Subject: Portable oil-free vacuum pump, 220 V

We supply laboratories and small electronics workshops. They need a portable, oil-free rotary vane vacuum pump with its own electric motor, for filter flasks, vacuum chucks and pick-up wands. Oil mist spoils their work. The gas is clean, dry room air. We expect to sell 3,000 a year.

With the inlet open it should move at least 50 litres of air a minute. On a closed vessel it should get down to 20 kPa absolute. Users must be able to read the vacuum and turn it down to about 25 kPa below the room, and the setting must stay put while the pump runs. It may run all day in a room of 5 to 40 °C, at no more than 75 dB(A) at one metre.

The pump takes hose of 8 mm bore and plugs into a 220 V, 50 Hz earthed socket to GB 1002. It stands in a bench bay 260 mm long and 190 mm wide; hose and cord may bend away outside the bay, but their fittings may not. One person carries it in one hand, so please stay below 8.5 kg, and let it survive being snatched up at three times its weight.

Users will change the wearing parts themselves with ordinary hand tools. They can't be expected to reset any running clearance afterwards.

A small motor and machine shop will build it. Its die-casting machine runs one aluminium alloy only, A380, for everything it casts.

---

**What the brief asks of the machine**

50 L/min is 0.83 L/s with no pressure to work against. At 20 kPa absolute each litre swept holds only a fifth of a litre of free air, so leakage decides the depth of vacuum. I aim for 15 kPa to leave a margin. The snatch load is 8.5 kg × 9.81 × 3 = 250 N on the handle.

**1. One shaft for motor and pump**

The pump rotor sits on the end of the motor shaft, outside the front bearing. A separate pump behind a coupling is easier to align, but two more 10 mm bearings and a 25 mm coupling turn 234 mm of length into 279 mm. The bay allows 260.

A two-pole motor turns at about 2,800 rpm. A four-pole motor is quieter, but at half the speed the same sweep needs a chamber of 60 mm instead of 30, which gives 264 mm.

The overhang has to be stiff. At 15 kPa the gas pushes on the rotor with at most 0.085 N/mm² × 44 × 30 mm = 112 N, 31 mm ahead of the front bearing's centre. Even if the shaft were only 10 mm thick over that whole lever, it would bend 0.019 mm there, bearing span included. The rotor's front end would move 0.030 mm, as much as the running gap, with bearing play not counted. But the gas pushes sideways and down, away from the tight spot at the top. A trial at full vacuum must show that the rotor runs clear.

**2. Enough sweep without long vanes**

The bore is 50 mm, the rotor 43.94 mm and the offset 3 mm. Four cells of 6.2 cm³ sweep 24.7 cm³ a turn, or 1.15 L/s. An offset of 2 mm in the same bore sweeps only 46 L/min. An offset of 4 mm pushes the vanes out 8 mm and leaves too little of them in the slots. At 3 mm the stroke is 6 mm, and 7.5 mm of each 13.5 mm vane stays held.

The vanes are graphite and leave the only lubricant the bore needs. A 2.1 g vane is thrown out with about 3 N, so there are no springs. The outlet opens after a compression of only 1.25 to 1. The 37 kPa this raises acts on the 58 mm² bevel with 2.1 N, too little to lift the vane.

**3. Gaps that survive heat and service**

Cylinder, inner plate and cover are grey iron and the rotor is ductile iron, so they grow alike. An aluminium cylinder 70 °C warmer would add 30 mm × 12e-6 × 70 = 0.025 mm to end gaps that total 0.07 mm. The faces are ground and sealed without gaskets, because a 0.1 mm gasket is thicker than both end gaps together.

The end gaps are 0.03 mm behind the rotor and 0.04 mm in front, where it grows as it warms. A ground shim between shaft shoulder and rotor shares them out. The front bearing is clamped. A wave washer behind the rear bearing holds the shaft at one end of its play and takes up the difference in growth between shaft and frame.

The top gap can't come from machining alone: the position of the shield's pilot alone has a tolerance of 0.04 mm. The cylinder therefore has oversize screw holes. The fitter sets it over a 0.03 mm feeler, then reams and dowels it. Two more dowels fix the inner plate to the front shield, because on its pilot alone the plate could come back up to 0.038 mm off, more than the whole gap. They sit only 8 mm above the shaft's middle, where the shield's greater growth opens the gap by no more than 8 mm × 12e-6 × 70 = 0.007 mm. The user later removes only silencer and cover, five fasteners, to reach the vanes. Cylinder and rotor stay put. One cover bolt lies 2 mm further in, so the cover can't go back with its outlet hole in the wrong place.

**4. A motor with a cage of casting alloy**

The gas torque is at most 0.085 N/mm² × 24,700 mm³ / 2π = 0.33 N m. Four vanes at 3.3 N, with friction taken as 0.2 at 25 mm radius, add 0.07 N m. I size the motor for 0.41 N m, which is 120 W at 2,800 rpm. A capacitor-run motor needs neither brushes nor a starting switch.

Cages are best cast in pure aluminium, but this shop casts only A380, which conducts less well. The bars grow to 18 mm² and the end rings to 90 mm² to make up for it.

**5. Iron only where the gaps need it**

The frame is extruded 6063 with its cooling fins in the section. Shields and base are A380. Together they hold roughly 0.36 litre of metal; in iron they would add 1.6 kg to a pump that is carried in one hand. A fan on the tail of the shaft blows through a steel cowl along the fins, and a cut-out in the winding opens at 130 °C.

The aluminium frame grows away from the steel stator. Of the 0.09 mm shrink fit, 80 mm × 11e-6 × 70 = 0.06 mm goes when both are 70 °C warmer, and the bore's H7 tolerance can take the other 0.03 mm. So a set screw also holds the core, which a hot run must prove.

**6. Hose, cord and controls within the bay**

A nipple on the front of the cover makes the pump 265 mm long, so the hose leaves sideways. The cord gland leaves on the other side. The nipple's 5.5 mm passage carries 1.15 L/s at 48 m/s and costs about 2.4 kPa, or 1.7 velocity heads. A mesh filter comes out with it.

Gauge and bleed valve stand on top of the head. The valve lets room air into the inlet through a needle with 2.5 mm of lift in five turns, and an O-ring brakes the screw. Switch, fuse and capacitor sit in the base under the motor. All the exhaust passes through felt.

The handle is PA6-GF30. Its 25 × 5.5 mm grip spans about 88 mm and sees 250 × 88 / 4 / 126 mm³ = 44 MPa, even if its ends gave no restraint.

**Making it at 3,000 a year**

- Cylinder and cover: sand cast with draft and grinding stock, milled and ground; the bore is honed.
- Inner plate, pump rotor, shim and shaft: turned and ground. The rotor's slots run out at both ends so that a wheel can pass.
- Vanes: milled from plate and ground, one constant section.
- Frame: extruded, sawn, bored and milled.
- Shields, base and silencer box: die cast with walls of about 2.5 to 4 mm and draft. Spigot and bearing seat are turned in one chucking.
- Stator and rotor cores: stamped and stacked; the cage is cast through the rotor core.
- Handle and fan: injection moulded; the handle's screw holes need slides. Feet: moulded rubber.
- Cowl: pressed from sheet. Retainer, bottom plate and rating plate: laser cut.
- Nipple, valve body and needle: machined from bar.
- Slot films and felt: die cut.
- Bought: two sealed 6201 bearings, PTFE shaft seal, wave washer, gauge, filter, switch, fuse holder, capacitor, cut-out, cord set and fasteners; for the chuck's hose, but not in the model yet, a check valve, a vacuum switch, a second gauge and two tees.

**Putting it together**

1. Line and wind the stator, varnish it, shrink it into the frame and lock it.
2. Shrink the cage rotor on the shaft; add retainer, bearings and front shield; slide this into the frame.
3. Fit wave washer, rear shield, fan, clip and cowl.
4. Press the seal into the inner plate and screw the plate on. Ream it together with the front shield, dowel and clean it. Choose the shim, then key and clamp the pump rotor.
5. Set the cylinder over the feeler, ream, dowel and clean it. Add vanes, cover, silencer and handle.
6. Equip the base, screw it on and wire it. Serrated washers bite through the coating to earth the frame. Close the base and add the feet.
7. Fit nipple with filter, bleed valve and gauge. Test earth, insulation, direction and vacuum.

**Check against the brief**

- 50 L/min: to be tested. The sweep is 69 L/min before losses.
- 20 kPa absolute: to be tested. The pump sweeps 0.23 L/s of free air there. I estimate 0.10 to 0.14 L/s of leakage through end and top gaps, with vane ends and carry-over not counted.
- Oil-free: met; graphite lubricates the vanes.
- Reading the vacuum: met at the pump, with a 40 mm gauge; open for a chuck behind its check valve, which needs the second gauge.
- Turning down to 25 kPa below the room: to be tested; I estimate 18 kPa with the valve fully open. A tight chuck behind its check valve must be vented first. That the setting holds is also to be tested.
- All-day running at 40 °C, and 75 dB(A): to be tested once the motor's core is lengthened, since it is too small for its load.
- Bay: met, 234 mm long and 172 mm wide over nipple and gland.
- Below 8.5 kg: met, rated at 7.3 kg.
- Snatch load: to be tested. I calculate 44 MPa in the grip, and about 210 N on the front M4 screw, since the centre of mass lies some 20 mm ahead of the handle's middle.
- Hose and supply: met, with a tail for 8 mm hose and a GB 1002 plug.
- Service without resetting gaps: met for vanes, filter and felt, with a 2.5 mm hex key and 8 and 13 mm spanners; missed for the rest. Shaft seal and bearings are a workshop job, after which the top gap must be checked. The dowels between inner plate and front shield are there so that a user can change the seal and put the head back. Before release, a trial must show that the top gap is then kept, since the pump rotor comes off too and has some play on the shaft, and since the warm shield pushes each dowel sideways by 33 mm × 12e-6 × 70 = 0.028 mm. The buyer must say whether the bearings, deep in the motor, may stay a workshop job.
- 3,000 a year: the processes suit it; not costed.

Weak spots that stay open: the motor is too small for its load. The gas pressing one vane outward adds 0.085 N/mm² × 58 mm² × 0.2 × 25 mm = 25 N mm, which makes about 0.42 N m, with fan and seal still left out. The motor's core must be lengthened, for which the bay leaves 26 mm, and its power with an A380 cage must be measured. Held by the middle of its handle, the pump hangs nose down, so the grip must move forward. The exhaust carries some graphite dust, so the pump belongs outside a clean zone; the buyer must say whether all users can place it there, or the silencer needs a fine filter.

The most dangerous one: the pump itself has no check valve, so a vessel loses its vacuum when the pump stops, and a chuck can let go of work under a running cutter. The box must therefore also hold a check valve for the chuck's hose, and a vacuum switch and a second gauge on two tees, which go on the chuck's side of the valve. None of these is modelled so far. An electrician wires the switch into the cutter's stop circuit, so that the cutter stops when the vacuum falls or a wire breaks. A tight chuck must then be vented, by pulling off its hose, before its work comes free or its vacuum can be turned down, and until then the pump's gauge doesn't show what it holds; only the second one does. Holding work under a cutter still counts as missed: before release, a test must fix the switch's setting and show that the work stays held until the cutter stands still.

design.py (build123d, millimetres) builds the pieces and their assembly, and ends with product, the parts list, where each made piece names the folder of its shop programs. Its other words: bodies: what moves as one, the first standing still; joins: how the copies of a body hold; joints: a tree, each at 0 in the pose drawn; after: joints that move first; holds_by: the pair that keeps a setting, or hand, or load; flexible: thin and springy; stops: copies that meet at the end of a range; followers: pushed along until they touch; cables: drawn only; order: each copy with the way it comes from, and how far; show: about six seconds of the product at work; along: threaded on before the wire is fixed; in_place: wound, tied or threaded where it sits; yearly: how many are made in a year; spec: the ratings, loads, sizes and flows of such a product; harnesses: wires and cables with their ends, holds and runs, cut to length; tolerances: datums, sizes and fits that matter, by piece. Part 1 of 2:

FILE: design.py
"""Portable oil-free rotary vane vacuum pump: 1 L/s at 2,800 rpm, on the shaft of a 120 W capacitor motor."""
import math

from build123d import *


# Threads. G1/8 is the parallel pipe thread of ISO 228; R1/8 of ISO 7 tapers, and comes tight with its shoulder standing off.
G18 = 9.73
PITCH = {4: 0.7, 5: 0.8, 6: 1, G18: 0.907}
FINE_PITCH, PIPE_DRILL, PIPE_L, PIPE_RELIEF = 0.5, 8.8, 8, 1.8
PIPE_TAPER, STAND_OFF = 1 / 16, 2

# Base. The shaft runs along x, and x = 0 is the pump end of the motor frame.
BASE_X, BASE_L, BASE_W, BASE_WALL, BASE_DRAFT = 26.5, 154, 146, 2.5, 1
DECK, SKIRT, LEG, LEG_W, PLATE_T = 30, 9, 4, 15, 1
CEILING, FLOOR = DECK - BASE_WALL, SKIRT + PLATE_T
FEET = [(BASE_X + i * (BASE_L / 2 - 11), j * (BASE_W / 2 - 11)) for i in (-1, 1) for j in (-1, 1)]
FOOT_SOLE = LEG - 0.5
FOOT_SEAT, PLATE_HOLE, PLATE_SIZE = 5, 5, (BASE_L - 2 * BASE_WALL - 1.5, BASE_W - 2 * BASE_WALL - 1.5, 4)
SWITCH_AT, SWITCH_HOLE, ROCK = (17, -50), (28, 22), 8
POLE_X, POLE_Y, POLE_Z = 6, 5, DECK - 14  # tabs of the switch
PLATE_SCREWS = [(BASE_X + i * (BASE_L / 2 - 11), 0) for i in (-1, 1)]
MOTOR_SCREWS, MOTOR_SEAT = [(x, y) for x in (20, 72) for y in (-23, 23)], CEILING - 2.5
EARTH_AT, CAPACITOR_AT, POST_END, POST_THREAD = (86, 45), (20, 47), 16, 8.5
CAPACITOR_W, CAPACITOR_TABS, TAB_PITCH = 34, -38, 10  # its tabs are placed from its ear
LOCK_T, EYELET_T, WASHER_T = {4: 0.5, 5: 0.6}, 0.8, 1.6  # serrated washers, earth terminal and thick washer
LEADS_AT, LEADS_HOLE, GLAND_X, GLAND_Z, PLUG_Y, PLUG_Z = (15, 11.5), 9, 60, 19, 160, 14
FUSE_X, FUSE_L, FUSE_SIDE_LUG, FUSE_SIDE, GROMMET_L = 38, 26, 17, -4.8, 21.5
CORD_D, CORD_SQUEEZE, CLAMP_Y, CLAMP_SPAN, CLAMP_T = 6.5, 0.5, 53, 17, 2.5
CLAMP_SCREWS = [(GLAND_X + s * CLAMP_SPAN / 2, CLAMP_Y) for s in (-1, 1)]
WIRE_Z, LOOP_D, LOOP_ARM, LOOP_T, WIRE_CLIPS = 17, 4.8, 9, 1, [(-15, -18), (50, -18)]
CLIP_SCREWS = [(x + LOOP_ARM, y) for x, y in WIRE_CLIPS]
POSTS = [EARTH_AT, CAPACITOR_AT, *CLAMP_SCREWS, *CLIP_SCREWS]

# Motor frame. Angles about the shaft run from the level; 90 is the top.
SHAFT_HEIGHT = 56
AXIS = DECK + SHAFT_HEIGHT
FRAME_L, FRAME_BORE, FRAME_LEAD, TUBE_R, FIN_R, FIN_T = 98, 80, 0.5, 43.5, 50, 2.4
STOP_D, STOP_L, STOP_RAMP = 78.8, 2, 2  # land in the bore that the stator drops against
FIN_ANGLES = [*range(-36, 19, 9), *range(45, 64, 9)]
LUG_R, LUG_START, LUG_W, LUG_T, LUG_THREAD = 46, 30, 10, 6, 11.5
PLINTH_FROM, PLINTH_TO, PLINTH_W, PLINTH_CUT, SOLE_W = 11, 81, 62, 14, 13
HANDLE_SEAT, HANDLE_X, HANDLE_SCREWS = 47, 37, 60
HANDLE_L, HANDLE_H, HANDLE_W, HANDLE_T, GRIP_T = 97, 39.5, 25, 4.5, 5.5

# End shields and 6201 bearings, measured outward from the ends of the frame
FRONT_DEPTH, REAR_DEPTH = 15, 16
SPIGOT_D, SPIGOT_L, HUB_FACE, LIP_D, REAR_LIP_D = FRAME_BORE - 0.01, 3, 2.3, 24, 13
BEARING_ID, BEARING_OD, BEARING_W, BEARING_AT, WAVE_GAP = 12, 32, 10, 2, 1.5
FRONT_SEAT = BEARING_AT + BEARING_W
REAR_SEAT = FRONT_SEAT + WAVE_GAP
WAVES, WAVE_ID, WAVE_OD, WAVE_T = 3, 25, 31.4, 0.35  # its preload takes up the end play of the front bearing, and so keeps the end gaps
RETAINER_D, RETAINER_BORE, RETAINER_T, RETAINER_R = 54, 27, 4, 21
RETAINER_SINK = 1
MOUNT_R, MOUNT_START, MOUNT_SINK = 34, 90, 5.5
PILOT_D, PILOT_L, PILOT_PLAY, PILOT_SINK = 28, 2, 0.01, 2.2  # centres the inner plate on the front shield
BREATHER_W, BREATHER_DEPTH, BREATHER_ANGLE = 3, 1, -60  # keeps room pressure between seal and bearing
SEAL_OD, SEAL_W, SEAL_GRIP, SEAL_SINK, SHAFT_HOLE, BORE_LEAD = 22, 5, 0.1, 6, 12.5, 0.4

# Cowl and fan
COWL_X, COWL_L, COWL_D, COWL_T, COWL_CORNER, COWL_SCREW_X = 101, 56, 104, 0.8, 16, 106
COWL_SEAT_D = COWL_D - 2 * COWL_T - 0.1
TAG_X, TAG_L, TAG_ARC, TAG_T = 113, 24, 46, 0.5
GRILLE, GRILLE_W = [(-27, 30), (-18, 50), (-9, 60), (0, 64), (9, 60), (18, 50), (27, 30)], 5.5  # place and length of each slot
FAN_X, FAN_D, FAN_H, FAN_HUB, FAN_BLADES = 127, 86, 19, 20, 9  # the hub stands above the blades, so that its clip slides on

# Two-pole stator and cage rotor
CORE_X, CORE_L, STATOR_BORE, AIR_GAP, SHRINK_FIT = 25, 62, 42, 0.3, 0.09
CORE_MIDDLE = CORE_X + CORE_L / 2
SLOTS, SLOT_FROM, SLOT_CENTRE, SLOT_R, LINER_T, LINER_CUFF = 16, 22.2, 27.7, 3.7, 0.25, 2
SLOT_FLANK = (SLOT_CENTRE - SLOT_FROM) / math.cos(math.pi / SLOTS) - SLOT_R * math.tan(math.pi / SLOTS)
LINER_L, WEDGE_LAP, WEDGE_BEND = CORE_L + 2 * LINER_CUFF, 3.5, 0.3
COIL_END, COIL_R, CUTOUT_ANGLE = 19, 34, -10
PHASE_R, PHASE_W, PHASE_FROM = 28, 17.5, CORE_L / 2 + LINER_CUFF + 0.5  # film between the main and the auxiliary coil ends
# Bars of 18 mm2 and end rings of 90 mm2 give 120 W at 2,800 rpm with the conductivity of the die-casting alloy.
BARS, BAR_ENDS = 22, [(13, 1.6), (18.4, 3.2)]  # place and width of both round ends of a bar
RING_BORE, RING_T, SKEW = 17, 8, 360 / SLOTS

# Pump head
HEAD_D, HEAD_L, PLATE_L, COVER_T, COVER_H = 94, 30, 8, 8, 16
HEAD_X = -FRONT_DEPTH - PLATE_L - HEAD_L / 2
COVER_X = HEAD_X - HEAD_L / 2
BORE, OFFSET, TOP_GAP = 50, 3, 0.03
REAR_GAP, FRONT_GAP = 0.03, 0.04  # the rotor grows toward the cover as it warms
HEAD_Z = AXIS - OFFSET
ROTOR_D, ROTOR_L = BORE - 2 * (OFFSET + TOP_GAP), HEAD_L - REAR_GAP - FRONT_GAP
# Four cells of 6.2 cm3 sweep 24.7 cm3 a turn: 1.15 L/s at 2,800 rpm.
VANE_ANGLES, VANE_SLOT, VANE_ROOT, VENT_D, VENT_L = (0, 90, 180, 270), 3, 8, 2.5, 13.5
VANE_T, VANE_H, VANE_LAND, VANE_BEVEL = VANE_SLOT - 0.05, 13.5, 1, 30
ROTOR_SINK, SHIM_BORE, SHIM_D, SHIM_T = 4.5, 10.05, 12, 1.5  # the shim is ground to suit, and shares out the end gaps
SHIM_X = HEAD_X + HEAD_L / 2 - REAR_GAP
ROTOR_X, ROTOR_SEAT = SHIM_X - ROTOR_L / 2, SHIM_X - ROTOR_L + ROTOR_SINK
HEAD_FINS, HEAD_FIN_R, HEAD_FIN_L = range(-7, -47, -13), 55, 18
BOLT_R, BOLT_START, BOLT_THREAD, RIB_PITCH = 41, 90, 10.5, 12
SETTING_SCREWS, SETTING_SINK = [(-38, 0), (38, 0)], 7
DOWELS, DOWEL_D, DOWEL_L, DOWEL_IN, DOWEL_SINK = [(-27, 27), (27, -27)], 5, 16, 7, 20  # reamed together once the top gap is set
DOWEL_DRILL, DOWEL_REAMED = DOWEL_D - 0.2, DOWEL_IN + 0.5  # the reamer stops short of the front shield
SHIELD_DOWELS, SHIELD_DOWEL_IN = [(-33, 8), (33, 8)], 8.5  # measured from the shaft; they fix the inner plate to the front shield

# Ports, measured from the middle of the bore
BOSS_Y, BOSS_D, BOSS_TOP, INLET_UP, INLET_FACE, INLET_BOSS_D, INLET_BORE = 24, 22, 61, 47, 38, 17, 5.5
PORT_DEPTH, DOWNTAKE_D, DOWNTAKE_L, PORT_THREAD = 17, 7.5, 40, PIPE_L + 1.5
POCKET_W, POCKET_DEPTH, POCKET_R, INLET_ARC, OUTLET_ARC = 9, 7, 25.5, (45, -33), (155, 120)
WELL_AT, WELL_D, WELL_DEPTH = (BOSS_Y, 24), 8, 18  # meets the drilling from above behind the wall of the bore
OUTLET_AT, OUTLET_D = (-11.5, 38), 6.5
POCKETS = [(INLET_ARC, WELL_AT), (OUTLET_ARC, OUTLET_AT)]  # a cell is squeezed 1.25 to 1 before it opens, too little to lift a vane
NIPPLE_L, NIPPLE_AF, NIPPLE_HEX, GASKET_T = 38, 13, 5, 1
NIPPLE_AT = INLET_FACE + GASKET_T
FILTER_D, FILTER_L, FILTER_END = 6.5, 50, 4  # a mesh tube on the nipple: gas and bleed air enter at its ends and leave through its wall
FILTER_SEAT, FILTER_DEPTH = FILTER_D - 0.06, PIPE_L - GASKET_T - FILTER_END + FILTER_L
GAUGE_D, GAUGE_UP = 40, 28

# Silencer
BOX_W, BOX_FROM, BOX_TO, BOX_DEPTH, BOX_WALL, HOOD_L, HOOD_H = 56, 31, 62, 8, 2.5, 24, 10
PAD_W, PAD_TOP, BOX_SCREWS, BOX_THREAD = 37, 56, [(-11, 49), (11, 49)], 9.5
FELT_T, FELT_ROOM = 6, 5

# Bleed valve, which lets room air into the inlet to set the vacuum
VALVE_W, VALVE_H, VALVE_UP, VALVE_CORNER = 25, 30, 22, 1.5
VALVE_BORE, VALVE_BORE_L, VALVE_THREAD, VALVE_SEAT, VALVE_JET, VALVE_FEED, SEAL_AT = 7, 9.5, 15.5, 20.5, 4, 4, 7.25
VALVE_MOUTH, VALVE_MOUTH_L, VALVE_LIFT, NEEDLE_D, NEEDLE_NECK = 8, 3.2, 2.5, 6, 4
FEED_SLANT, FEED_L, NEEDLE_THREAD = 10, 30.5, VALVE_THREAD - 0.5
PIN_D, PIN_L, PIN_AT = 2, 24, 2  # crosses the neck of the needle, and stops it at full lift
PIN_UP, PISTON_AT = VALVE_UP + (NEEDLE_NECK + PIN_D) / 2 + 0.1, PIN_AT + PIN_D / 2 + VALVE_LIFT

# Shaft
SHAFT_FROM, SHOULDER, SHAFT_TO, END_D, CORE_SEAT, COLLAR_D = -48, SHIM_X + SHIM_T, 151, 10, 15, 16
KEY_X, KEY_W, KEY_L, KEY_SINK, KEYWAY_R, KEY_ANGLE, FLAT, SHAFT_LEAD = -33, 3, 16, 1.8, 6.4, 45, 4, 0.5
CLIP_D, CLIP_T, CLIP_X, END_THREAD = 8, 1, FAN_X + FAN_HUB, 9.5
CENTRE_D, CENTRE_ANGLE = 5.5, 60  # the centre that the shaft is ground on, wider than the thread behind it
CENTRE_DEPTH = CENTRE_D / 2 / math.tan(math.radians(CENTRE_ANGLE / 2))
GROOVE_W = CLIP_T + 0.05
SHAFT_GROOVES = [(END_D - 0.4, SHOULDER - GROOVE_W), (CLIP_D, CLIP_X)]  # grinding relief and groove of the fan clip: root, start
# Diameter, from, to. A cone joins steps that don't meet, and leads in seal, bearings and rotor core.
SHAFT_STEPS = [(END_D - 0.01, SHAFT_FROM, SHOULDER), (BEARING_ID - 0.5, SHOULDER), (BEARING_ID - 0.05, SHOULDER + 1, -FRONT_SEAT - 1),
               (BEARING_ID + 0.01, -FRONT_SEAT, -BEARING_AT), (CORE_SEAT - 0.2, -BEARING_AT, CORE_X - 2), (CORE_SEAT + 0.02, CORE_X, CORE_X + CORE_L),
               (COLLAR_D, CORE_X + CORE_L, FRAME_L + BEARING_AT), (BEARING_ID + 0.01, FRAME_L + BEARING_AT, FRAME_L + FRONT_SEAT),
               (BEARING_ID - 0.2, FRAME_L + REAR_SEAT, FAN_X), (END_D - 0.03, FAN_X, SHAFT_TO)]

CUT = Mode.SUBTRACT
UP = (Align.CENTER, Align.CENTER, Align.MIN)
DOWN = (Align.CENTER, Align.CENTER, Align.MAX)


def polar(r, angle):
    return r * math.cos(math.radians(angle)), r * math.sin(math.radians(angle))


def three(r, start):
    return [polar(r, start + 120 * k) for k in range(3)]


def profile(points, plane=Plane.XZ):
    """A closed sketch through the points; a third number rounds that corner."""
    with BuildSketch(plane) as sketch:
        with BuildLine():
            Polyline([p[:2] for p in points], close=True)
        make_face()
        for u, v, radius in (p for p in points if len(p) == 3):
            fillet(sketch.vertices().sort_by_distance((u, v, 0))[0], radius)
    return sketch.sketch


def rim(part, d, z):
    """The circular edges of diameter d at height z."""
    return [e for e in part.edges().filter_by(GeomType.CIRCLE) if abs(2 * e.radius - d) < 0.005 and abs(e.arc_center.Z - z) < 0.005]


def tapped(d, depth):
    """A blind thread, drilled three pitches deeper."""
    Hole(d / 2, depth)
    Hole((d - PITCH[d]) / 2, depth + 3 * PITCH[d])


def drilled(d, depth):
    """A blind hole down from z = 0, with the point of the drill."""
    with BuildPart() as hole:
        revolve(profile([(0, 1), (d / 2, 1), (d / 2, -depth), (0, -depth - 0.3 * d)]), Axis.Z)
    return hole.part


def ring(inner, outer, length):
    with BuildPart() as part:
        Cylinder(outer / 2, length, align=UP)
        Hole(inner / 2)
    return part.part


# ---- Pump head: z points to the front, y up, x to the inlet side

BOLTS = [polar(BOLT_R - 2, BOLT_START), *three(BOLT_R, BOLT_START)[1:]]  # the top one lies further in, so that the cover fits one way only


def cylinder_casting(stock=0):
    with BuildPart() as part:
        with BuildSketch():
            Circle(HEAD_D / 2 + 0.3)
        extrude(amount=HEAD_L / 2 + stock, taper=1.2)
        for angle in [*HEAD_FINS, *(180 - a for a in HEAD_FINS)]:
            with BuildSketch():
                with Locations(polar(HEAD_FIN_R - 6, angle)):
                    RectangleRounded(12, 5, 1.8, rotation=angle)
            extrude(amount=HEAD_FIN_L / 2, taper=2)
        skin = part.faces().filter_by(GeomType.CONE).sort_by(SortBy.AREA)[-1]
        fillet([e for e in skin.edges() if 0.1 < e.center().Z and e.length < HEAD_FIN_L / 2 + 1], 2)
        mirror(about=Plane.XY)
        with BuildSketch(Plane.XZ.offset(-BOSS_TOP - 0.7 * stock)):
            with GridLocations(2 * BOSS_Y, 0, 2, 1):
                Circle(BOSS_D / 2)
        extrude(amount=BOSS_TOP - BORE / 2)
        with BuildSketch(Plane.YZ.offset(-BOSS_Y)):
            with Locations((INLET_UP, 0)):
                Circle(INLET_BOSS_D / 2)
        extrude(amount=BOSS_Y + INLET_FACE + 0.7 * stock)
    return part.part


def pocket_root(port):
    """Where the upright channel from a port meets the arc of its pocket."""
    return port[0], math.sqrt(POCKET_R ** 2 - port[0] ** 2)


def make_cylinder():
    with BuildPart() as part:
        add(cylinder_casting())
        Hole(BORE / 2)
        with BuildSketch(Plane.XY.offset(HEAD_L / 2)):  # inlet and outlet pockets
            for (start, end), port in POCKETS:
                SlotArc(Edge.make_circle(POCKET_R, start_angle=end, end_angle=start), POCKET_W)
                SlotArc(Edge.make_line(pocket_root(port), port), POCKET_W)
        extrude(amount=-POCKET_DEPTH, mode=CUT)
        with Locations((0, 0, HEAD_L / 2)):
            with Locations(WELL_AT):
                Hole(WELL_D / 2, WELL_DEPTH)
            with Locations(SETTING_SCREWS):  # oversize, for setting the top gap
                CounterBoreHole(3.5, 6, SETTING_SINK)
            with Locations(DOWELS):
                CounterBoreHole(DOWEL_D / 2, 3.5, DOWEL_SINK)
            with Locations(BOLTS):
                tapped(5, BOLT_THREAD)
        with Locations(Plane.XZ.offset(-BOSS_TOP)):
            with GridLocations(2 * BOSS_Y, 0, 2, 1):  # Rp1/8 ports of gauge and bleed valve
                Hole(G18 / 2, PORT_THREAD)
                Hole(PIPE_DRILL / 2, PORT_DEPTH)
            with Locations((BOSS_Y, 0)):  # down to the well
                Hole(DOWNTAKE_D / 2, DOWNTAKE_L)
        with Locations(Plane.YZ.offset(INLET_FACE) * Pos(INLET_UP, 0)):  # G1/8 inlet
            Hole(G18 / 2, PORT_THREAD)
            Hole(PIPE_DRILL / 2, FILTER_DEPTH - FILTER_END)
            Hole(FILTER_D / 2 + 0.05, FILTER_DEPTH + 0.5)
            Hole(INLET_BORE / 2, INLET_FACE + BOSS_Y - 2)
    return part.part


def cover_casting(stock=0):
    with BuildPart() as part:
        revolve(profile([(0, -stock), (HEAD_D / 2, -stock), (HEAD_D / 2 - 0.3, COVER_T, 1.2), (0, COVER_T)]), Axis.Z)
        with BuildSketch(Plane.XY.offset(COVER_T)):
            for k in range(-3, 4):
                with Locations((k * RIB_PITCH, 0)):
                    SlotCenterToCenter(2 * math.sqrt(BOLT_R ** 2 - (k * RIB_PITCH) ** 2), 5, rotation=90)
        extrude(amount=COVER_H - COVER_T - 0.5, taper=3)
        fillet([e for wire in part.faces().sort_by(SortBy.AREA)[-2].inner_wires() for e in wire.edges()], 2)
        fillet(part.edges().group_by(Axis.Z)[-1], 1.2)
        with BuildSketch(Plane.XY.offset(-stock)):  # pad of the silencer
            with Locations((0, PAD_TOP)):
                RectangleRounded(PAD_W, PAD_TOP - BOX_FROM + 1, 3, align=(Align.CENTER, Align.MAX))
        extrude(amount=COVER_H + 2 * stock, taper=1.5)
        with BuildSketch(Plane.XY.offset(COVER_T / 2)):
            with Locations(BOLTS[1:]):
                Circle(5.4)
        extrude(amount=COVER_H - COVER_T / 2 + stock, taper=2)
    return part.part


def make_cover():
    with BuildPart() as part:
        add(cover_casting())
        with Locations(BOLTS):
            Hole(5.5 / 2)
        with Locations(OUTLET_AT):
            Hole(OUTLET_D / 2)
        with Locations((0, 0, COVER_H)), Locations(BOX_SCREWS):
            tapped(4, BOX_THREAD)
    return part.part


def make_inner_plate():
    with BuildPart() as part:
        Cylinder(HEAD_D / 2, PLATE_L, align=DOWN)
        chamfer(part.edges().filter_by(GeomType.CIRCLE), 0.5)
        with Locations(SETTING_SCREWS):
            Hole(6 / 2)
        with Locations(DOWELS):
            CounterBoreHole(DOWEL_DRILL / 2, DOWEL_D / 2, DOWEL_REAMED)
        with Locations((0, OFFSET, -PLATE_L)):  # seats of the shield's pilot and of the shaft seal
            Hole(PILOT_D / 2, PILOT_SINK)
            Hole(SEAL_OD / 2, SEAL_SINK)
        chamfer(rim(part, PILOT_D, -PLATE_L) + rim(part, SEAL_OD, PILOT_SINK - PLATE_L), BORE_LEAD)
        with Locations((0, OFFSET)):  # shaft hole and mounting screws
            Hole(SHAFT_HOLE / 2)
            with PolarLocations(MOUNT_R, 3, MOUNT_START):
                CounterBoreHole(5.5 / 2, 9.5 / 2, MOUNT_SINK)
            with Locations(SHIELD_DOWELS):
                Hole(DOWEL_D / 2)
    return part.part


# A groove down the leading flank of each slot lets gas in and out under the vane
VENTS = [Rot(0, 0, angle) * Location((ROTOR_D / 2, VANE_SLOT / 2, 0), (0, 90, 0)) for angle in VANE_ANGLES]


def make_pump_rotor():
    vent = drilled(VENT_D, VENT_L)
    with BuildPart() as part:
        Cylinder(ROTOR_D / 2, ROTOR_L)
        Hole(END_D / 2)
        with Locations((0, 0, -ROTOR_L / 2)):  # sinks the screw that clamps it against shim and shoulder
            Hole(SHAFT_HOLE / 2, ROTOR_SINK)
        with BuildSketch():
            with PolarLocations(VANE_ROOT, len(VANE_ANGLES)):
                Rectangle(ROTOR_D / 2, VANE_SLOT, align=(Align.MIN, Align.CENTER))
            Rectangle(KEYWAY_R, KEY_W, rotation=KEY_ANGLE, align=(Align.MIN, Align.CENTER))  # DIN 6885 keyway
        extrude(amount=ROTOR_L, both=True, mode=CUT)
        with Locations(VENTS):
            add(vent, mode=CUT)
    return part.part


def make_rotor_shim():
    return ring(SHIM_BORE, SHIM_D, SHIM_T)


def make_vane():  # x = 0 is the tip
    fall = (VANE_T - VANE_LAND) * math.tan(math.radians(VANE_BEVEL))
    with BuildPart() as part:
        extrude(profile([(-VANE_H, -VANE_T / 2), (-fall, -VANE_T / 2), (0, VANE_T / 2 - VANE_LAND), (0, VANE_T / 2), (-VANE_H, VANE_T / 2)], Plane.XY),
                amount=ROTOR_L / 2, both=True)
    return part.part


def vane_reach(angle):
    """How far from the shaft the land of a vane meets the bore."""
    across, along = polar(OFFSET, angle)
    return min(math.sqrt((BORE / 2) ** 2 - (s + across) ** 2) for s in (VANE_T / 2, VANE_T / 2 - VANE_LAND)) - along


def silencer_casting():  # z = 0 sits on the pad of the cover
    middle, high = (BOX_FROM + BOX_TO) / 2, BOX_TO - BOX_FROM
    with BuildPart() as part:
        with BuildSketch(Plane.XY.offset(BOX_DEPTH - HOOD_L)):
            with Locations((0, middle)):
                RectangleRounded(BOX_W, high, 2)
        extrude(amount=HOOD_L, taper=1)
        fillet(part.edges().group_by(Axis.Z)[-1], 1)
        with BuildSketch(Plane.XY.offset(BOX_DEPTH - HOOD_L)):  # room of the felt
            with Locations((0, middle)):
                RectangleRounded(BOX_W - 2 * BOX_WALL + 1, high - 2 * BOX_WALL + 1, 2)
        extrude(amount=HOOD_L - BOX_DEPTH + FELT_ROOM, taper=2, mode=CUT)
        with Locations(BOX_SCREWS):
            Cone(3.7, 4.1, FELT_ROOM, align=UP)
        fillet(part.edges().filter_by_position(Axis.Z, FELT_ROOM - 0.01, FELT_ROOM + 0.01), 0.8)
        extrude(hood_notch(), amount=BOX_W, both=True, mode=CUT)
    return part.part


def make_silencer_box():
    with BuildPart() as part:
        add(silencer_casting())
        with Locations((0, 0, BOX_DEPTH)), Locations(BOX_SCREWS):
            CounterSinkHole(4.5 / 2, 9 / 2, BOX_DEPTH, 90)
    return part.part


def hood_notch():
    """What is open under the hood, where the exhaust leaves."""
    return profile([(0, 0), (BOX_TO - HOOD_H - 0.5, 0, 1), (BOX_TO - HOOD_H + 1, -HOOD_L), (0, -HOOD_L)], Plane.YZ)


FELT_HALF = [(16, BOX_FROM + BOX_WALL), (BOX_W / 2 - BOX_WALL, BOX_FROM + BOX_WALL, 2), (BOX_W / 2 - BOX_WALL, BOX_TO - BOX_WALL, 2)]
FELT = [*FELT_HALF, *[(-p[0], *p[1:]) for p in FELT_HALF[::-1]], (-16, PAD_TOP - 2.5, 4), (16, PAD_TOP - 2.5, 4)]


def make_silencer_felt():  # an arch round the outlet, through which all the exhaust passes
    with BuildPart() as part:
        extrude(profile(FELT, Plane.XY), amount=FELT_T, dir=(0, 0, 1))
    return part.part


# ---- Fittings: z = 0 is the shoulder. The nipple's G1/8 stem seals on a washer.
# Gauge and valve have R1/8 stems, set in thread sealant to face the front; their taper is not drawn

PIPE_STEM = [(4.1, -PIPE_L), (G18 / 2, 0.8 - PIPE_L), (G18 / 2, -PIPE_RELIEF), (4.2, -PIPE_RELIEF), (4.2, 0)]
HOSE_TAIL = [(3.7, NIPPLE_L), *[(r, NIPPLE_L - 7 * k - back) for k in (1, 2, 3) for r, back in ((4.3, -1.2), (3.8, 0))],
             (3.8, NIPPLE_HEX + 4), (5, NIPPLE_HEX + 2.5), (5, NIPPLE_HEX)]  # for hose of 8 mm bore


def make_nipple():
    with BuildPart() as part:
        revolve(profile([(0, -PIPE_L), *PIPE_STEM, *HOSE_TAIL[::-1], (0, NIPPLE_L)]), Axis.Z)
        with BuildSketch():
            RegularPolygon(NIPPLE_AF / 2, 6, major_radius=False)
        extrude(amount=NIPPLE_HEX)
        Hole(INLET_BORE / 2)
        with Locations((0, 0, -PIPE_L)):  # carries the filter
            Hole(FILTER_SEAT / 2, FILTER_END)
    return part.part


FEED = Location((-0.2, 0, -PIPE_L), (0, FEED_SLANT, 0))  # leans back to pass behind the needle's thread


def make_valve_body():
    with BuildPart() as part:
        Box(VALVE_W, VALVE_W, VALVE_H, align=UP)
        fillet(part.edges().filter_by(Axis.Z), VALVE_CORNER)
        revolve(profile([(0, -PIPE_L), *PIPE_STEM, (0, 0)]), Axis.Z)
        with Locations(FEED):
            Hole(VALVE_FEED / 2, FEED_L)
        with Locations(Plane.XZ * Pos(PIN_AT - VALVE_W / 2, PIN_UP)):  # stop pin
            Hole(PIN_D / 2)
        with Locations(Plane.YZ.offset(-VALVE_W / 2) * Pos(0, VALVE_UP)):  # mouth, seal bore, M6 x 0.5, seat and air jet
            Hole(VALVE_MOUTH / 2, VALVE_MOUTH_L)
            Hole(VALVE_BORE / 2, VALVE_BORE_L)
            Hole(NEEDLE_D / 2, VALVE_THREAD)
            Hole((NEEDLE_D - FINE_PITCH) / 2, VALVE_SEAT)
            Hole(VALVE_JET / 2)
            with Locations((0, 0, VALVE_MOUTH_L)):
                Cone(VALVE_MOUTH / 2, VALVE_BORE / 2, 0.5, align=UP, mode=CUT)
    return part.part


NEEDLE = [(0.8, -VALVE_SEAT - 2), (2.3, 0.5 - VALVE_SEAT), (2.3, -NEEDLE_THREAD), (2.6, -NEEDLE_THREAD), (NEEDLE_D / 2, 0.4 - NEEDLE_THREAD),
          (NEEDLE_D / 2, 0.5 - VALVE_BORE_L), (VALVE_BORE / 2 - 0.05, 0.5 - VALVE_BORE_L), (VALVE_BORE / 2 - 0.05, 2), (4.5, 2), (5, 2.5), (5, 7.5), (4, 8.5)]
# Thread relief, O-ring groove and neck: root, start, width
NEEDLE_GROOVES = [(5.2, -0.7 - VALVE_BORE_L, 1.2), (4.4, -SEAL_AT - 1, 2), (NEEDLE_NECK, -PISTON_AT, PISTON_AT)]


def make_needle():
    with BuildPart() as part:
        revolve(profile([(0, NEEDLE[0][1]), *NEEDLE, (0, NEEDLE[-1][1])]), Axis.Z)
        for root, start, width in NEEDLE_GROOVES:
            add(Pos(0, 0, start) * ring(root, VALVE_BORE, width), mode=CUT)
    return part.part


# ---- Motor: z along the shaft, y up

def frame_section(bore=FRAME_BORE):
    side, sole = PLINTH_W / 2, -SHAFT_HEIGHT
    with BuildSketch() as sketch:
        add(profile([(side - 4, -28), (side - 4, sole + 7, 1), (side - SOLE_W, sole + 7, 1), (side - SOLE_W, sole, 1), (side, sole, 1), (side, -28)], Plane.XY))
        for angle in FIN_ANGLES:
            with Locations(polar(FIN_R - 5, angle)):
                SlotOverall(10, FIN_T, rotation=angle)
        mirror(about=Plane.YZ)
        Circle(TUBE_R)
        with PolarLocations(LUG_R - 1, 3, LUG_START):
            RectangleRounded(11, LUG_W, 3)
        with Locations((0, HANDLE_SEAT)):
            RectangleRounded(HANDLE_W, 8, 1, align=(Align.CENTER, Align.MAX))
        Circle(bore / 2, mode=CUT)
        with PolarLocations(LUG_R, 3, LUG_START):
            Circle((5 - PITCH[5]) / 2, mode=CUT)
    return sketch.sketch


STATOR_STOP = [(FRAME_BORE, CORE_X), (STOP_D, CORE_X), (STOP_D, CORE_X - STOP_L), (FRAME_BORE, CORE_X - STOP_L - STOP_RAMP)]


def make_frame():
    with BuildPart() as part:
        extrude(frame_section(), amount=FRAME_L, dir=(0, 0, 1))
        chamfer(rim(part, FRAME_BORE, 0) + rim(part, FRAME_BORE, FRAME_L), FRAME_LEAD)
        revolve(profile([(d / 2, z) for d, z in STATOR_STOP]), Axis.Z)
        for start, end in ((0, PLINTH_FROM), (PLINTH_TO, FRAME_L)):  # the feet are cut back at both ends
            with Locations([(s * (PLINTH_W / 2 - 6), PLINTH_CUT / 2 - SHAFT_HEIGHT, start) for s in (-1, 1)]):
                Box(16, PLINTH_CUT, end - start, align=UP, mode=CUT)
        with Locations((0, 0, 0), (0, 0, FRAME_L)), PolarLocations(LUG_R, 3, LUG_START):
            Hole(5 / 2, LUG_THREAD)
        with Locations(Plane.XZ.offset(SHAFT_HEIGHT)):
            with Locations([(y, x) for x, y in MOTOR_SCREWS]):
                Hole(5 / 2, 8)
            with Locations(LEADS_AT[::-1]):
                Hole(LEADS_HOLE / 2, 25)
        with Locations(Plane.XZ.offset(-HANDLE_SEAT) * Pos(0, HANDLE_X)):
            with GridLocations(0, HANDLE_SCREWS, 1, 2):
                Hole(4 / 2, 10)
            with Locations((0, CORE_MIDDLE - HANDLE_X)):  # set screw that holds the stator when the frame is hot
                Hole(5 / 2, 10)
    return part.part


def shield_casting(depth, seat, lip, stock):
    """What both end shields share: a cup with a spigot, a bearing hub and three lugs. Faces with stock take draft."""
    with BuildPart() as part:
        revolve(profile([(lip / 2 + 0.2, depth), (40.5, depth), (40.8, LUG_T, 0.8), (44.3, LUG_T, 1), (44.5, -stock),
                         (SPIGOT_D / 2 + 1.4 * stock, -stock), (SPIGOT_D / 2 + stock, -SPIGOT_L), (38, -SPIGOT_L), (37.3, FRONT_SEAT, 1.5),
                         (20.2, FRONT_SEAT, 1.5), (19.5, HUB_FACE - stock), (BEARING_OD / 2 - 0.6 * stock, HUB_FACE - stock),
                         (BEARING_OD / 2 - 1.6 * stock, seat - stock), (lip / 2, seat - stock)]), Axis.Z)
        with BuildSketch(Plane.XY.offset(-stock)):
            with PolarLocations(LUG_R - 1, 3, LUG_START):
                SlotCenterToCenter(2, LUG_W)
        extrude(amount=LUG_T + stock, taper=2)
    return part.part


def front_shield_casting(stock=0):
    with BuildPart() as part:
        add(shield_casting(FRONT_DEPTH + stock, FRONT_SEAT, LIP_D, stock))
        with BuildSketch(Plane.XY.offset(FRONT_SEAT + 0.5)):  # bosses of screws and dowels
            with Locations(three(MOUNT_R, MOUNT_START) + three(RETAINER_R, LUG_START) + SHIELD_DOWELS):
                Circle(4.7)
        extrude(amount=HUB_FACE - FRONT_SEAT - 0.5, taper=3)
        face, top = FRONT_DEPTH + stock, FRONT_DEPTH + PILOT_L  # pilot and breather groove
        revolve(profile([(LIP_D / 2 + 0.2, face), ((PILOT_D - PILOT_PLAY) / 2 + 1.2 * stock, face),
                         ((PILOT_D - PILOT_PLAY) / 2 + stock, top), (LIP_D / 2 + 0.35, top)]), Axis.Z)
        with BuildSketch(Plane.XY.offset(FRONT_DEPTH - BREATHER_DEPTH)):
            Rectangle(LUG_R, BREATHER_W, rotation=BREATHER_ANGLE, align=(Align.MIN, Align.CENTER))
        extrude(amount=BREATHER_DEPTH + PILOT_L, taper=-10, mode=CUT)
    return part.part


def make_front_shield():
    with BuildPart() as part:
        add(front_shield_casting())
        chamfer(rim(part, SPIGOT_D, -SPIGOT_L) + rim(part, BEARING_OD, HUB_FACE), 0.5)
        with PolarLocations(LUG_R, 3, LUG_START):
            Hole(5.5 / 2)
        with Locations((0, 0, FRONT_DEPTH)):
            with PolarLocations(MOUNT_R, 3, MOUNT_START):
                Hole(5 / 2, FRONT_DEPTH)
            with Locations(SHIELD_DOWELS):  # blind, so that no chips reach the motor
                CounterBoreHole(DOWEL_DRILL / 2, DOWEL_D / 2, SHIELD_DOWEL_IN + 0.5, SHIELD_DOWEL_IN + 2)
            with PolarLocations(RETAINER_R, 3, LUG_START):
                CounterSinkHole(4.5 / 2, 9 / 2 + RETAINER_SINK, None, 90)
    return part.part


def rear_shield_casting(stock=0):
    with BuildPart() as part:
        add(shield_casting(REAR_DEPTH, REAR_SEAT, REAR_LIP_D, stock))
        with BuildSketch(Plane.XY.offset(-stock)):  # lugs that carry the cowl
            with PolarLocations(46, 3, MOUNT_START):
                RectangleRounded(13, 8, 1)
        extrude(amount=FRONT_SEAT + stock, taper=1.5)
    return part.part


def make_rear_shield():
    with BuildPart() as part:
        add(rear_shield_casting())
        Cylinder(COWL_SEAT_D / 2, 3 * REAR_DEPTH, mode=Mode.INTERSECT)
        chamfer(rim(part, SPIGOT_D, -SPIGOT_L) + rim(part, BEARING_OD, HUB_FACE), 0.5)
        with PolarLocations(LUG_R, 3, LUG_START):
            Hole(5.5 / 2)
        with Locations(radial(COWL_SEAT_D / 2, COWL_SCREW_X - FRAME_L)):
            tapped(4, POST_THREAD)
    return part.part


def radial(r, z):
    """The places of the three cowl screws, z pointing outward."""
    return [Rot(0, 0, MOUNT_START + 120 * k) * Location((r, 0, z), (0, 90, 0)) for k in range(3)]


def make_retainer():
    with BuildPart() as part:
        Cylinder(RETAINER_D / 2, RETAINER_T, align=UP)
        Hole(RETAINER_BORE / 2)
        with PolarLocations(RETAINER_R, 3, LUG_START):
            Hole(4 / 2)
    return part.part


def slot_wall(r):
    """The wall of a stator slot along x: a round floor of radius r between parallel teeth."""
    with BuildLine() as wall:
        floor = CenterArc((SLOT_CENTRE, 0), r, -90 - 180 / SLOTS, 180 + 360 / SLOTS)
        Line(floor @ 0, floor @ 0 - (floor % 0) * SLOT_FLANK)
        Line(floor @ 1, floor @ 1 + (floor % 1) * SLOT_FLANK)
    return wall.wire()


def slot_shape(r):
    wall = slot_wall(r)
    return Face(Wire([*wall.edges(), Edge.make_line(wall @ 0, wall @ 1)]))


def make_stator_core():
    slot = slot_shape(SLOT_R)
    with BuildPart() as part:
        with BuildSketch():
            Circle((FRAME_BORE + SHRINK_FIT) / 2)
            Circle(STATOR_BORE / 2, mode=CUT)
            with PolarLocations(0, SLOTS):
                add(slot, mode=CUT)
            with PolarLocations(STATOR_BORE / 2, SLOTS):
                Rectangle(4, 2, mode=CUT)
        extrude(amount=CORE_L)
    return part.part


def make_slot_liner():
    outer, inner = slot_wall(SLOT_R), slot_wall(SLOT_R - LINER_T)
    with BuildPart() as part:
        with BuildSketch():
            with BuildLine():
                add([outer, inner])
                for end in (0, 1):
                    Line(outer @ end, inner @ end)
            make_face()
        extrude(amount=LINER_L)
    return part.part


def wedge_shape(inset):
    """The mouth of a slot, so far inside its wall, as deep as the legs of the wedge reach."""
    wall, lean = slot_wall(SLOT_R - inset), math.tan(math.pi / SLOTS)
    tip = wall.position_at(WEDGE_LAP, PositionMode.LENGTH)
    x, half = SLOT_FROM + inset - LINER_T, abs(tip.Y)
    fold, bend = half - (tip.X - x) * lean, WEDGE_BEND + 2 * LINER_T - inset
    return profile([(x, -fold, bend), (tip.X, -half), (tip.X, half), (x, fold, bend)], Plane.XY)


def make_slot_wedge():  # a channel of film that shuts the mouth and laps inside the liner
    with BuildPart() as part:
        extrude(wedge_shape(LINER_T) - wedge_shape(2 * LINER_T), amount=LINER_L, dir=(0, 0, 1))
    return part.part


def make_phase_film():  # a strip laid round between the coil ends; the lap of its ends is not drawn
    return ring(2 * PHASE_R, 2 * (PHASE_R + LINER_T), PHASE_W)


def make_winding():  # main and auxiliary coils with their ends
    start, end, mouth = CORE_L / 2 + LINER_CUFF, CORE_L / 2 + COIL_END, wedge_shape(2 * LINER_T)
    floor = split(slot_shape(SLOT_R - LINER_T), Plane.YZ.offset(mouth.bounding_box().max.X))
    with BuildPart() as part:
        with BuildSketch():
            with PolarLocations(0, SLOTS):
                add(mouth + floor)
        extrude(amount=start)
        revolve(profile([(SLOT_FROM + 0.2, start), (COIL_R, start), (COIL_R, end, 3), (SLOT_FROM + 1, end, 3)]), Axis.Z)
        add(Pos(0, 0, PHASE_FROM) * make_phase_film(), mode=CUT)
        mirror(about=Plane.XY)
    return part.part


def rotor_bars():  # skewed by one stator slot
    (inner, narrow), (outer, wide) = BAR_ENDS
    lean = math.degrees(math.asin((wide - narrow) / 2 / (outer - inner)))
    with BuildSketch() as bar:
        with BuildLine():
            top = CenterArc((outer, 0), wide / 2, -90 - lean, 180 + 2 * lean)
            root = CenterArc((inner, 0), narrow / 2, 90 + lean, 180 - 2 * lean)
            Line(top @ 1, root @ 0)
            Line(root @ 1, top @ 0)
        make_face()
    skewed = Solid.extrude_linear_with_rotation(bar.face(), (0, 0, 0), (0, 0, CORE_L), SKEW)
    return [Rot(0, 0, 360 * k / BARS) * skewed for k in range(BARS)]


def make_rotor_core():
    with BuildPart() as part:
        Cylinder(STATOR_BORE / 2 - AIR_GAP, CORE_L, align=UP)
        Hole(CORE_SEAT / 2)
        add(rotor_bars(), mode=CUT)
    return part.part


def end_rings():
    with BuildPart() as part:
        revolve(profile([(RING_BORE / 2, 0), (RING_BORE / 2 + 0.6, -RING_T, 1), (20, -RING_T, 1), (20.3, 0)]), Axis.Z)
        mirror(about=Plane.XY.offset(CORE_L / 2))
    return part.part


def make_cage():
    with BuildPart() as part:
        add(end_rings())
        add(rotor_bars())
    return part.part


def make_shaft():  # z is the x of the pump
    with BuildPart() as part:
        revolve(profile([(0, SHAFT_FROM), *[(d / 2, z) for d, *ends in SHAFT_STEPS for z in ends], (0, SHAFT_TO)]), Axis.Z)
        chamfer(rim(part, SHAFT_STEPS[0][0], SHAFT_FROM) + rim(part, SHAFT_STEPS[-1][0], SHAFT_TO), SHAFT_LEAD)
        for root, start in SHAFT_GROOVES:
            add(Pos(0, 0, start) * ring(root, COLLAR_D, GROOVE_W), mode=CUT)
        with Locations((0, 0, SHAFT_FROM)):  # screw of the pump rotor
            tapped(4, END_THREAD)
            Cone(CENTRE_D / 2, 0, CENTRE_DEPTH, align=UP, mode=CUT)
        with BuildSketch(Plane.YZ.offset(END_D / 2 - KEY_SINK)):  # DIN 6885 keyseat
            with Locations((0, KEY_X)):
                SlotOverall(KEY_L, KEY_W, rotation=90)
        extrude(amount=KEY_W, mode=CUT)
        with Locations((FLAT, 0, FAN_X)):  # the flat that drives the fan
            Box(END_D, END_D, SHAFT_TO - FAN_X, align=(Align.MIN, Align.CENTER, Align.MIN), mode=CUT)
    return part.part


def make_fan():
    with BuildPart() as part:
        revolve(profile([(0, 0), (FAN_D / 2, 0), (FAN_D / 2 - 0.1, 2), (7.5, 2, 1), (7.2, FAN_HUB), (0, FAN_HUB)]), Axis.Z)
        with BuildSketch(Plane.XY.offset(2)):
            with PolarLocations(FAN_D / 2 - 15, FAN_BLADES):
                SlotOverall(28, 1.8)
        extrude(amount=FAN_H - 2, taper=0.8)
        fillet([e for e in part.edges(Select.LAST) if abs(e.center().Z - 2) < 0.01], 0.6)
        with BuildSketch(Plane.XY.offset(FAN_HUB)):  # the draft makes it a push fit
            Circle(END_D / 2 + 0.14)
            with Locations((FLAT + 0.16, 0)):
                Rectangle(END_D, END_D, align=(Align.MIN, Align.CENTER), mode=CUT)
        extrude(amount=-FAN_HUB, taper=0.55, mode=CUT)
        Cone(END_D / 2 + 0.3, END_D / 2 - 0.3, 1, align=UP, mode=CUT)
    return part.part


def cowl_form(inset=0, start=0):
    with BuildPart() as part:
        r, top = COWL_D / 2 - inset, COWL_L - inset
        revolve(profile([(0, start), (r, start), (r, top, COWL_CORNER - inset), (0, top)]), Axis.Z)
    return part.part


def make_cowl():
    with BuildPart() as part:
        add(cowl_form())
        add(cowl_form(COWL_T), mode=CUT)
        with BuildSketch(Plane.XY.offset(COWL_L)):
            for place, length in GRILLE:
                with Locations((0, place)):
                    SlotOverall(length, GRILLE_W)
        extrude(amount=-2 * COWL_T, mode=CUT)
        with Locations(radial(COWL_D / 2, COWL_SCREW_X - COWL_X)):
            Hole(4.5 / 2, 3)
    return part.part


def make_rating_plate():
    with BuildPart() as part:
        with BuildSketch(Plane.XZ):
            with Locations((COWL_D / 2, 0)):
                Rectangle(TAG_T, TAG_L, align=Align.MIN)
        revolve(axis=Axis.Z, revolution_arc=TAG_ARC)
    return part.part


def handle_loop(inset, top, corner):
    foot = HANDLE_L / 2 - inset
    with BuildSketch() as sketch:
        with BuildLine():
            Polyline((2 - foot, top - 3), (-foot, inset), (foot, inset), (foot - 2, top - 3))
            ThreePointArc((foot - 2, top - 3), (0, top), (2 - foot, top - 3))
        make_face()
        fillet(sketch.vertices(), corner)
    return sketch.sketch


def make_handle():  # y up, parted at z = 0; the corners are rounded to keep the wall even
    with BuildPart() as part:
        extrude(handle_loop(0, HANDLE_H, 7.5), amount=HANDLE_W / 2, taper=0.55)
        extrude(Plane.XY.offset(HANDLE_W / 2) * Rot(0, 180, 0) * handle_loop(HANDLE_T - 0.12, HANDLE_H - GRIP_T, 4.5), amount=HANDLE_W / 2, taper=0.55, mode=CUT)
        fillet(part.edges().group_by(Axis.Z)[-1], 1.2)
        mirror(about=Plane.XY)
        with Locations(Plane.XZ), GridLocations(HANDLE_SCREWS, 0, 2, 1):
            Hole(4.5 / 2, HANDLE_T + 1)
    return part.part


# ---- Base, in the frame of the pump

def base_arches():
    """The openings between the four legs, seen from the side and from the end."""
    return [Pos(BASE_X, 0) * profile([(-half - 2, 0), (half + 2, 0), (half, SKIRT, 1.5), (-half, SKIRT, 1.5)], plane)
            for plane, half in ((Plane.XZ, BASE_L / 2 - LEG_W), (Plane.YZ, BASE_W / 2 - LEG_W))]


GLAND_SEAT = Location((GLAND_X, BASE_W / 2 - (GLAND_Z - LEG) * math.tan(math.radians(BASE_DRAFT)), GLAND_Z), (BASE_DRAFT - 90, 0, 0))
FUSE_SEAT = Pos(FUSE_X - GLAND_X, 0) * GLAND_SEAT


def base_casting():
    with BuildPart() as part:
        with BuildSketch(Plane.XY.offset(LEG)):
            with Locations((BASE_X, 0)):
                RectangleRounded(BASE_L, BASE_W, 5)
        extrude(amount=DECK - LEG, taper=BASE_DRAFT)
        fillet(part.edges().group_by(Axis.Z)[-1], 2.5)
        with BuildSketch(Plane.XY.offset(LEG)):  # the inside, with a thicker wall for gland and fuse holder
            with Locations((BASE_X, 0)):
                RectangleRounded(BASE_L - 2 * BASE_WALL, BASE_W - 2 * BASE_WALL, 3)
        extrude(amount=CEILING - LEG, taper=2, mode=CUT)
        fillet(part.edges().filter_by_position(Axis.Z, CEILING - 0.01, CEILING + 0.01), 1.5)
        with BuildSketch(Plane.XY.offset(CEILING)):
            with Locations(((GLAND_X + FUSE_X) / 2, BASE_W / 2 - 4.5)):
                RectangleRounded(GLAND_X - FUSE_X + 20, 6, 1.5)
        extrude(amount=FLOOR - CEILING, taper=2)
        for arch in base_arches():
            extrude(arch, amount=BASE_L, both=True, mode=CUT)
        for places, end, r in ((FEET + PLATE_SCREWS, FLOOR, 4), (POSTS, POST_END, 4), (MOTOR_SCREWS, MOTOR_SEAT, 6)):
            with Locations([(x, y, end) for x, y in places]):
                Cone(r, r + 0.6, CEILING - end, align=UP)
                Cone(1.6, 1.25, 9, align=UP, mode=CUT)  # cored lead for the drill
            fillet(rim(part, 2 * r + 1.2, CEILING), 1)
        with BuildSketch(Plane.XY.offset(CEILING)):  # the rib that the cord is clamped on
            with Locations((GLAND_X, CLAMP_Y)):
                Rectangle(CLAMP_SPAN - 6, 3.5)
        extrude(amount=GLAND_Z + CORD_D / 2 - CORD_SQUEEZE - CEILING, taper=3)
        with BuildSketch(Plane.XY.offset(DECK)):
            with Locations(SWITCH_AT):
                RectangleRounded(SWITCH_HOLE[0] + 0.3, SWITCH_HOLE[1] + 0.3, 1)
        extrude(amount=-BASE_WALL, taper=3, mode=CUT)
    return part.part


def make_base():
    with BuildPart() as part:
        add(base_casting())
        with Locations([(x, y, FLOOR) for x, y in FEET + PLATE_SCREWS] + [(x, y, POST_END) for x, y in POSTS]):
            tapped(4, POST_THREAD)
        with Locations(MOTOR_SCREWS):
            Hole(5.5 / 2)
        with Locations(LEADS_AT):
            Hole(LEADS_HOLE / 2)
        with Locations(GLAND_SEAT, FUSE_SEAT):  # M12 x 1.5 and M12 x 1
            Hole(12 / 2, 10)
    return part.part


def make_bottom_plate():
    with BuildPart() as part:
        with BuildSketch():
            with Locations((BASE_X, 0)):
                RectangleRounded(*PLATE_SIZE)
            with Locations(FEET + PLATE_SCREWS):
                Circle(PLATE_HOLE / 2, mode=CUT)
        extrude(amount=PLATE_T)
    return part.part


def make_foot():
    with BuildPart() as part:
        revolve(profile([(4.7, 0, 0.5), (9.2, 0, 1.5), (9.8, FOOT_SOLE), (7.6, FOOT_SOLE, 0.5), (7.4, SKIRT),
                         (2.2, SKIRT), (2.1, FOOT_SEAT), (4.5, FOOT_SEAT)]), Axis.Z)
    return part.part


# ---- Bought parts

def make_gauge_case():  # z to the front, y up
    with BuildPart() as part:
        r = GAUGE_D / 2
        revolve(profile([(0, -12), (r, -12, 2), (r, 7), (r + 0.6, 7), (r + 0.6, 13, 1.2), (r - 2, 13), (r - 2, 7), (0, 7)]), Axis.Z)
    return part.part


def make_gauge_socket():
    with BuildPart() as part:
        Box(11, 11, 11, align=UP)
        revolve(profile([(0, -PIPE_L), *PIPE_STEM, (0, 0)]), Axis.Z)
        with Locations((0, 0, GAUGE_UP)):
            Cylinder(GAUGE_D / 2, 14, rotation=(0, 90, 0), mode=CUT)
    return part.part


def make_gauge_dial():
    with BuildPart() as part:
        Cylinder(GAUGE_D / 2 - 2, 1.5, align=UP)
        Hole(0.8)
        with Locations((0, 0, 1.5)), PolarLocations(15.5, 11, -45, 270, endpoint=True):
            Box(3.5, 0.6, 0.6, mode=CUT)
    return part.part


def make_gauge_pointer():
    with BuildPart() as part:
        Cylinder(0.75, 2.2, align=UP)
        with BuildSketch(Plane.XY.offset(2.2)):
            Circle(2)
            Polygon((-6, -1), (15, -0.25), (15, 0.25), (-6, 1), align=None)
        extrude(amount=0.5)
    return part.part


def make_gauge_window():
    with BuildPart() as part:
        Cylinder(GAUGE_D / 2 - 2, 1.5, align=UP)
    return part.part


def make_switch():  # z = 0 is the panel
    long, wide = SWITCH_HOLE[0] - 0.2, SWITCH_HOLE[1] - 0.2
    with BuildPart() as part:
        Box(32, 27, 2, align=UP)
        chamfer(part.edges().group_by(Axis.Z)[-1], 1)
        with BuildSketch():
            RectangleRounded(long, wide, 1)
        extrude(amount=-11)
        extrude(profile([(-long / 2, -8), (long / 2, -8), (long / 2 + 0.7, -BASE_WALL), (-long / 2 - 0.7, -BASE_WALL)]), amount=4, both=True)
        with Locations((0, 0, -3.52)):
            Box(24, 18, 6, align=UP, mode=CUT)
        Cylinder(1.05, 20, rotation=(90, 0, 0), mode=CUT)
        with Locations((0, 0, POLE_Z - DECK)), GridLocations(2 * POLE_X, 2 * POLE_Y, 2, 2):
            Box(4.8, 0.8, 6)
    return part.part


def make_rocker():
    with BuildPart() as part:
        extrude(profile([(-11, -2), (11, -2), (11, 4.2, 0.6), (0, 3, 20), (-11, 4.2, 0.6)]), amount=8.7, both=True)
        Cylinder(1, 19.8, rotation=(90, 0, 0))
    return part.part


def make_capacitor():  # the origin is the hole of its ear
    with BuildPart() as part:
        with Locations((-29, 0, CEILING - POST_END)):
            Box(46, CAPACITOR_W, 17, align=DOWN)
        fillet(part.edges().filter_by(Axis.Y), 2)
        with BuildSketch():
            with Locations((-3, 0)):
                SlotOverall(16, 10)
            Circle(4.5 / 2, mode=CUT)
        extrude(amount=-2)
        with Locations((CAPACITOR_TABS, -CAPACITOR_W / 2, WIRE_Z - POST_END)), GridLocations(TAB_PITCH, 0, 2, 1):
            Box(4.8, 6, 0.8, align=(Align.CENTER, Align.MAX, Align.CENTER))
    return part.part


def make_cutout():  # laced to the coil ends
    with BuildPart() as part:
        revolve(profile([(COIL_R, -3.5), (COIL_R + 3.6, -3.5, 1), (COIL_R + 3.6, 3.5, 1), (COIL_R, 3.5)]), Axis.Z, 26)
    return part.part


def make_gland():
    with BuildPart() as part:
        revolve(profile([(CORD_D / 2, -8), (6, -8), (6, 5.5), (8.4, 5.5), (8.4, 17), (6, 22), (CORD_D / 2, 22)]), Axis.Z)
        with BuildSketch():
            RegularPolygon(7.5, 6, major_radius=False)
            Circle(CORD_D / 2, mode=CUT)
        extrude(amount=3.5)
    return part.part


def make_cord_clamp():  # z = 0 lies on the posts
    with BuildPart() as part:
        with BuildSketch():
            SlotCenterToCenter(CLAMP_SPAN, 9)
            with GridLocations(CLAMP_SPAN, 0, 2, 1):
                Circle(4.5 / 2, mode=CUT)
        extrude(amount=-CLAMP_T)
        Box(8, 3, GLAND_Z - CORD_D / 2 + CORD_SQUEEZE - POST_END, align=UP)
    return part.part

def make_wire_clip():  # the origin is its screw hole, on the post
    with BuildPart() as part:
        with Locations((4.5, 0)):
            Box(LOOP_ARM + 4.5, 9, 2 * LOOP_T, align=(Align.MAX, Align.CENTER, Align.MAX))
        with Locations(Plane.XZ * Pos(-LOOP_ARM, WIRE_Z - POST_END)):
            Cylinder(LOOP_D / 2 + LOOP_T, 9)
            Hole(LOOP_D / 2)
        Hole(4.5 / 2)
    return part.part


def make_fuse_holder():  # z = 0 is the panel
    with BuildPart() as part:
        revolve(profile([(0, -FUSE_L), (3.2, -FUSE_L), (3.2, -FUSE_SIDE_LUG), (5.4, -FUSE_SIDE_LUG), (5.4, -10), (6, -10), (6, 11, 1), (0, 11)]), Axis.Z)
        with BuildSketch():
            RegularPolygon(7.5, 6, major_radius=False)
        extrude(amount=3)
        with Locations((0, 0, -FUSE_L), (FUSE_SIDE, 0, -FUSE_SIDE_LUG)):
            Box(0.5, 2.8, 6, align=DOWN)
    return part.part


def make_grommet():  # its sleeve reaches up through the wall of the frame
    with BuildPart() as part:
        r, top = LEADS_HOLE / 2, BASE_WALL + 1.5
        revolve(profile([(r - 1, -1.5, 0.5), (6, -1.5, 1), (6, 0), (r, 0), (r, BASE_WALL), (6, BASE_WALL), (6, top, 1),
                         (r - 0.1, top), (r - 0.3, GROMMET_L), (r - 1, GROMMET_L)]), Axis.Z)
    return part.part
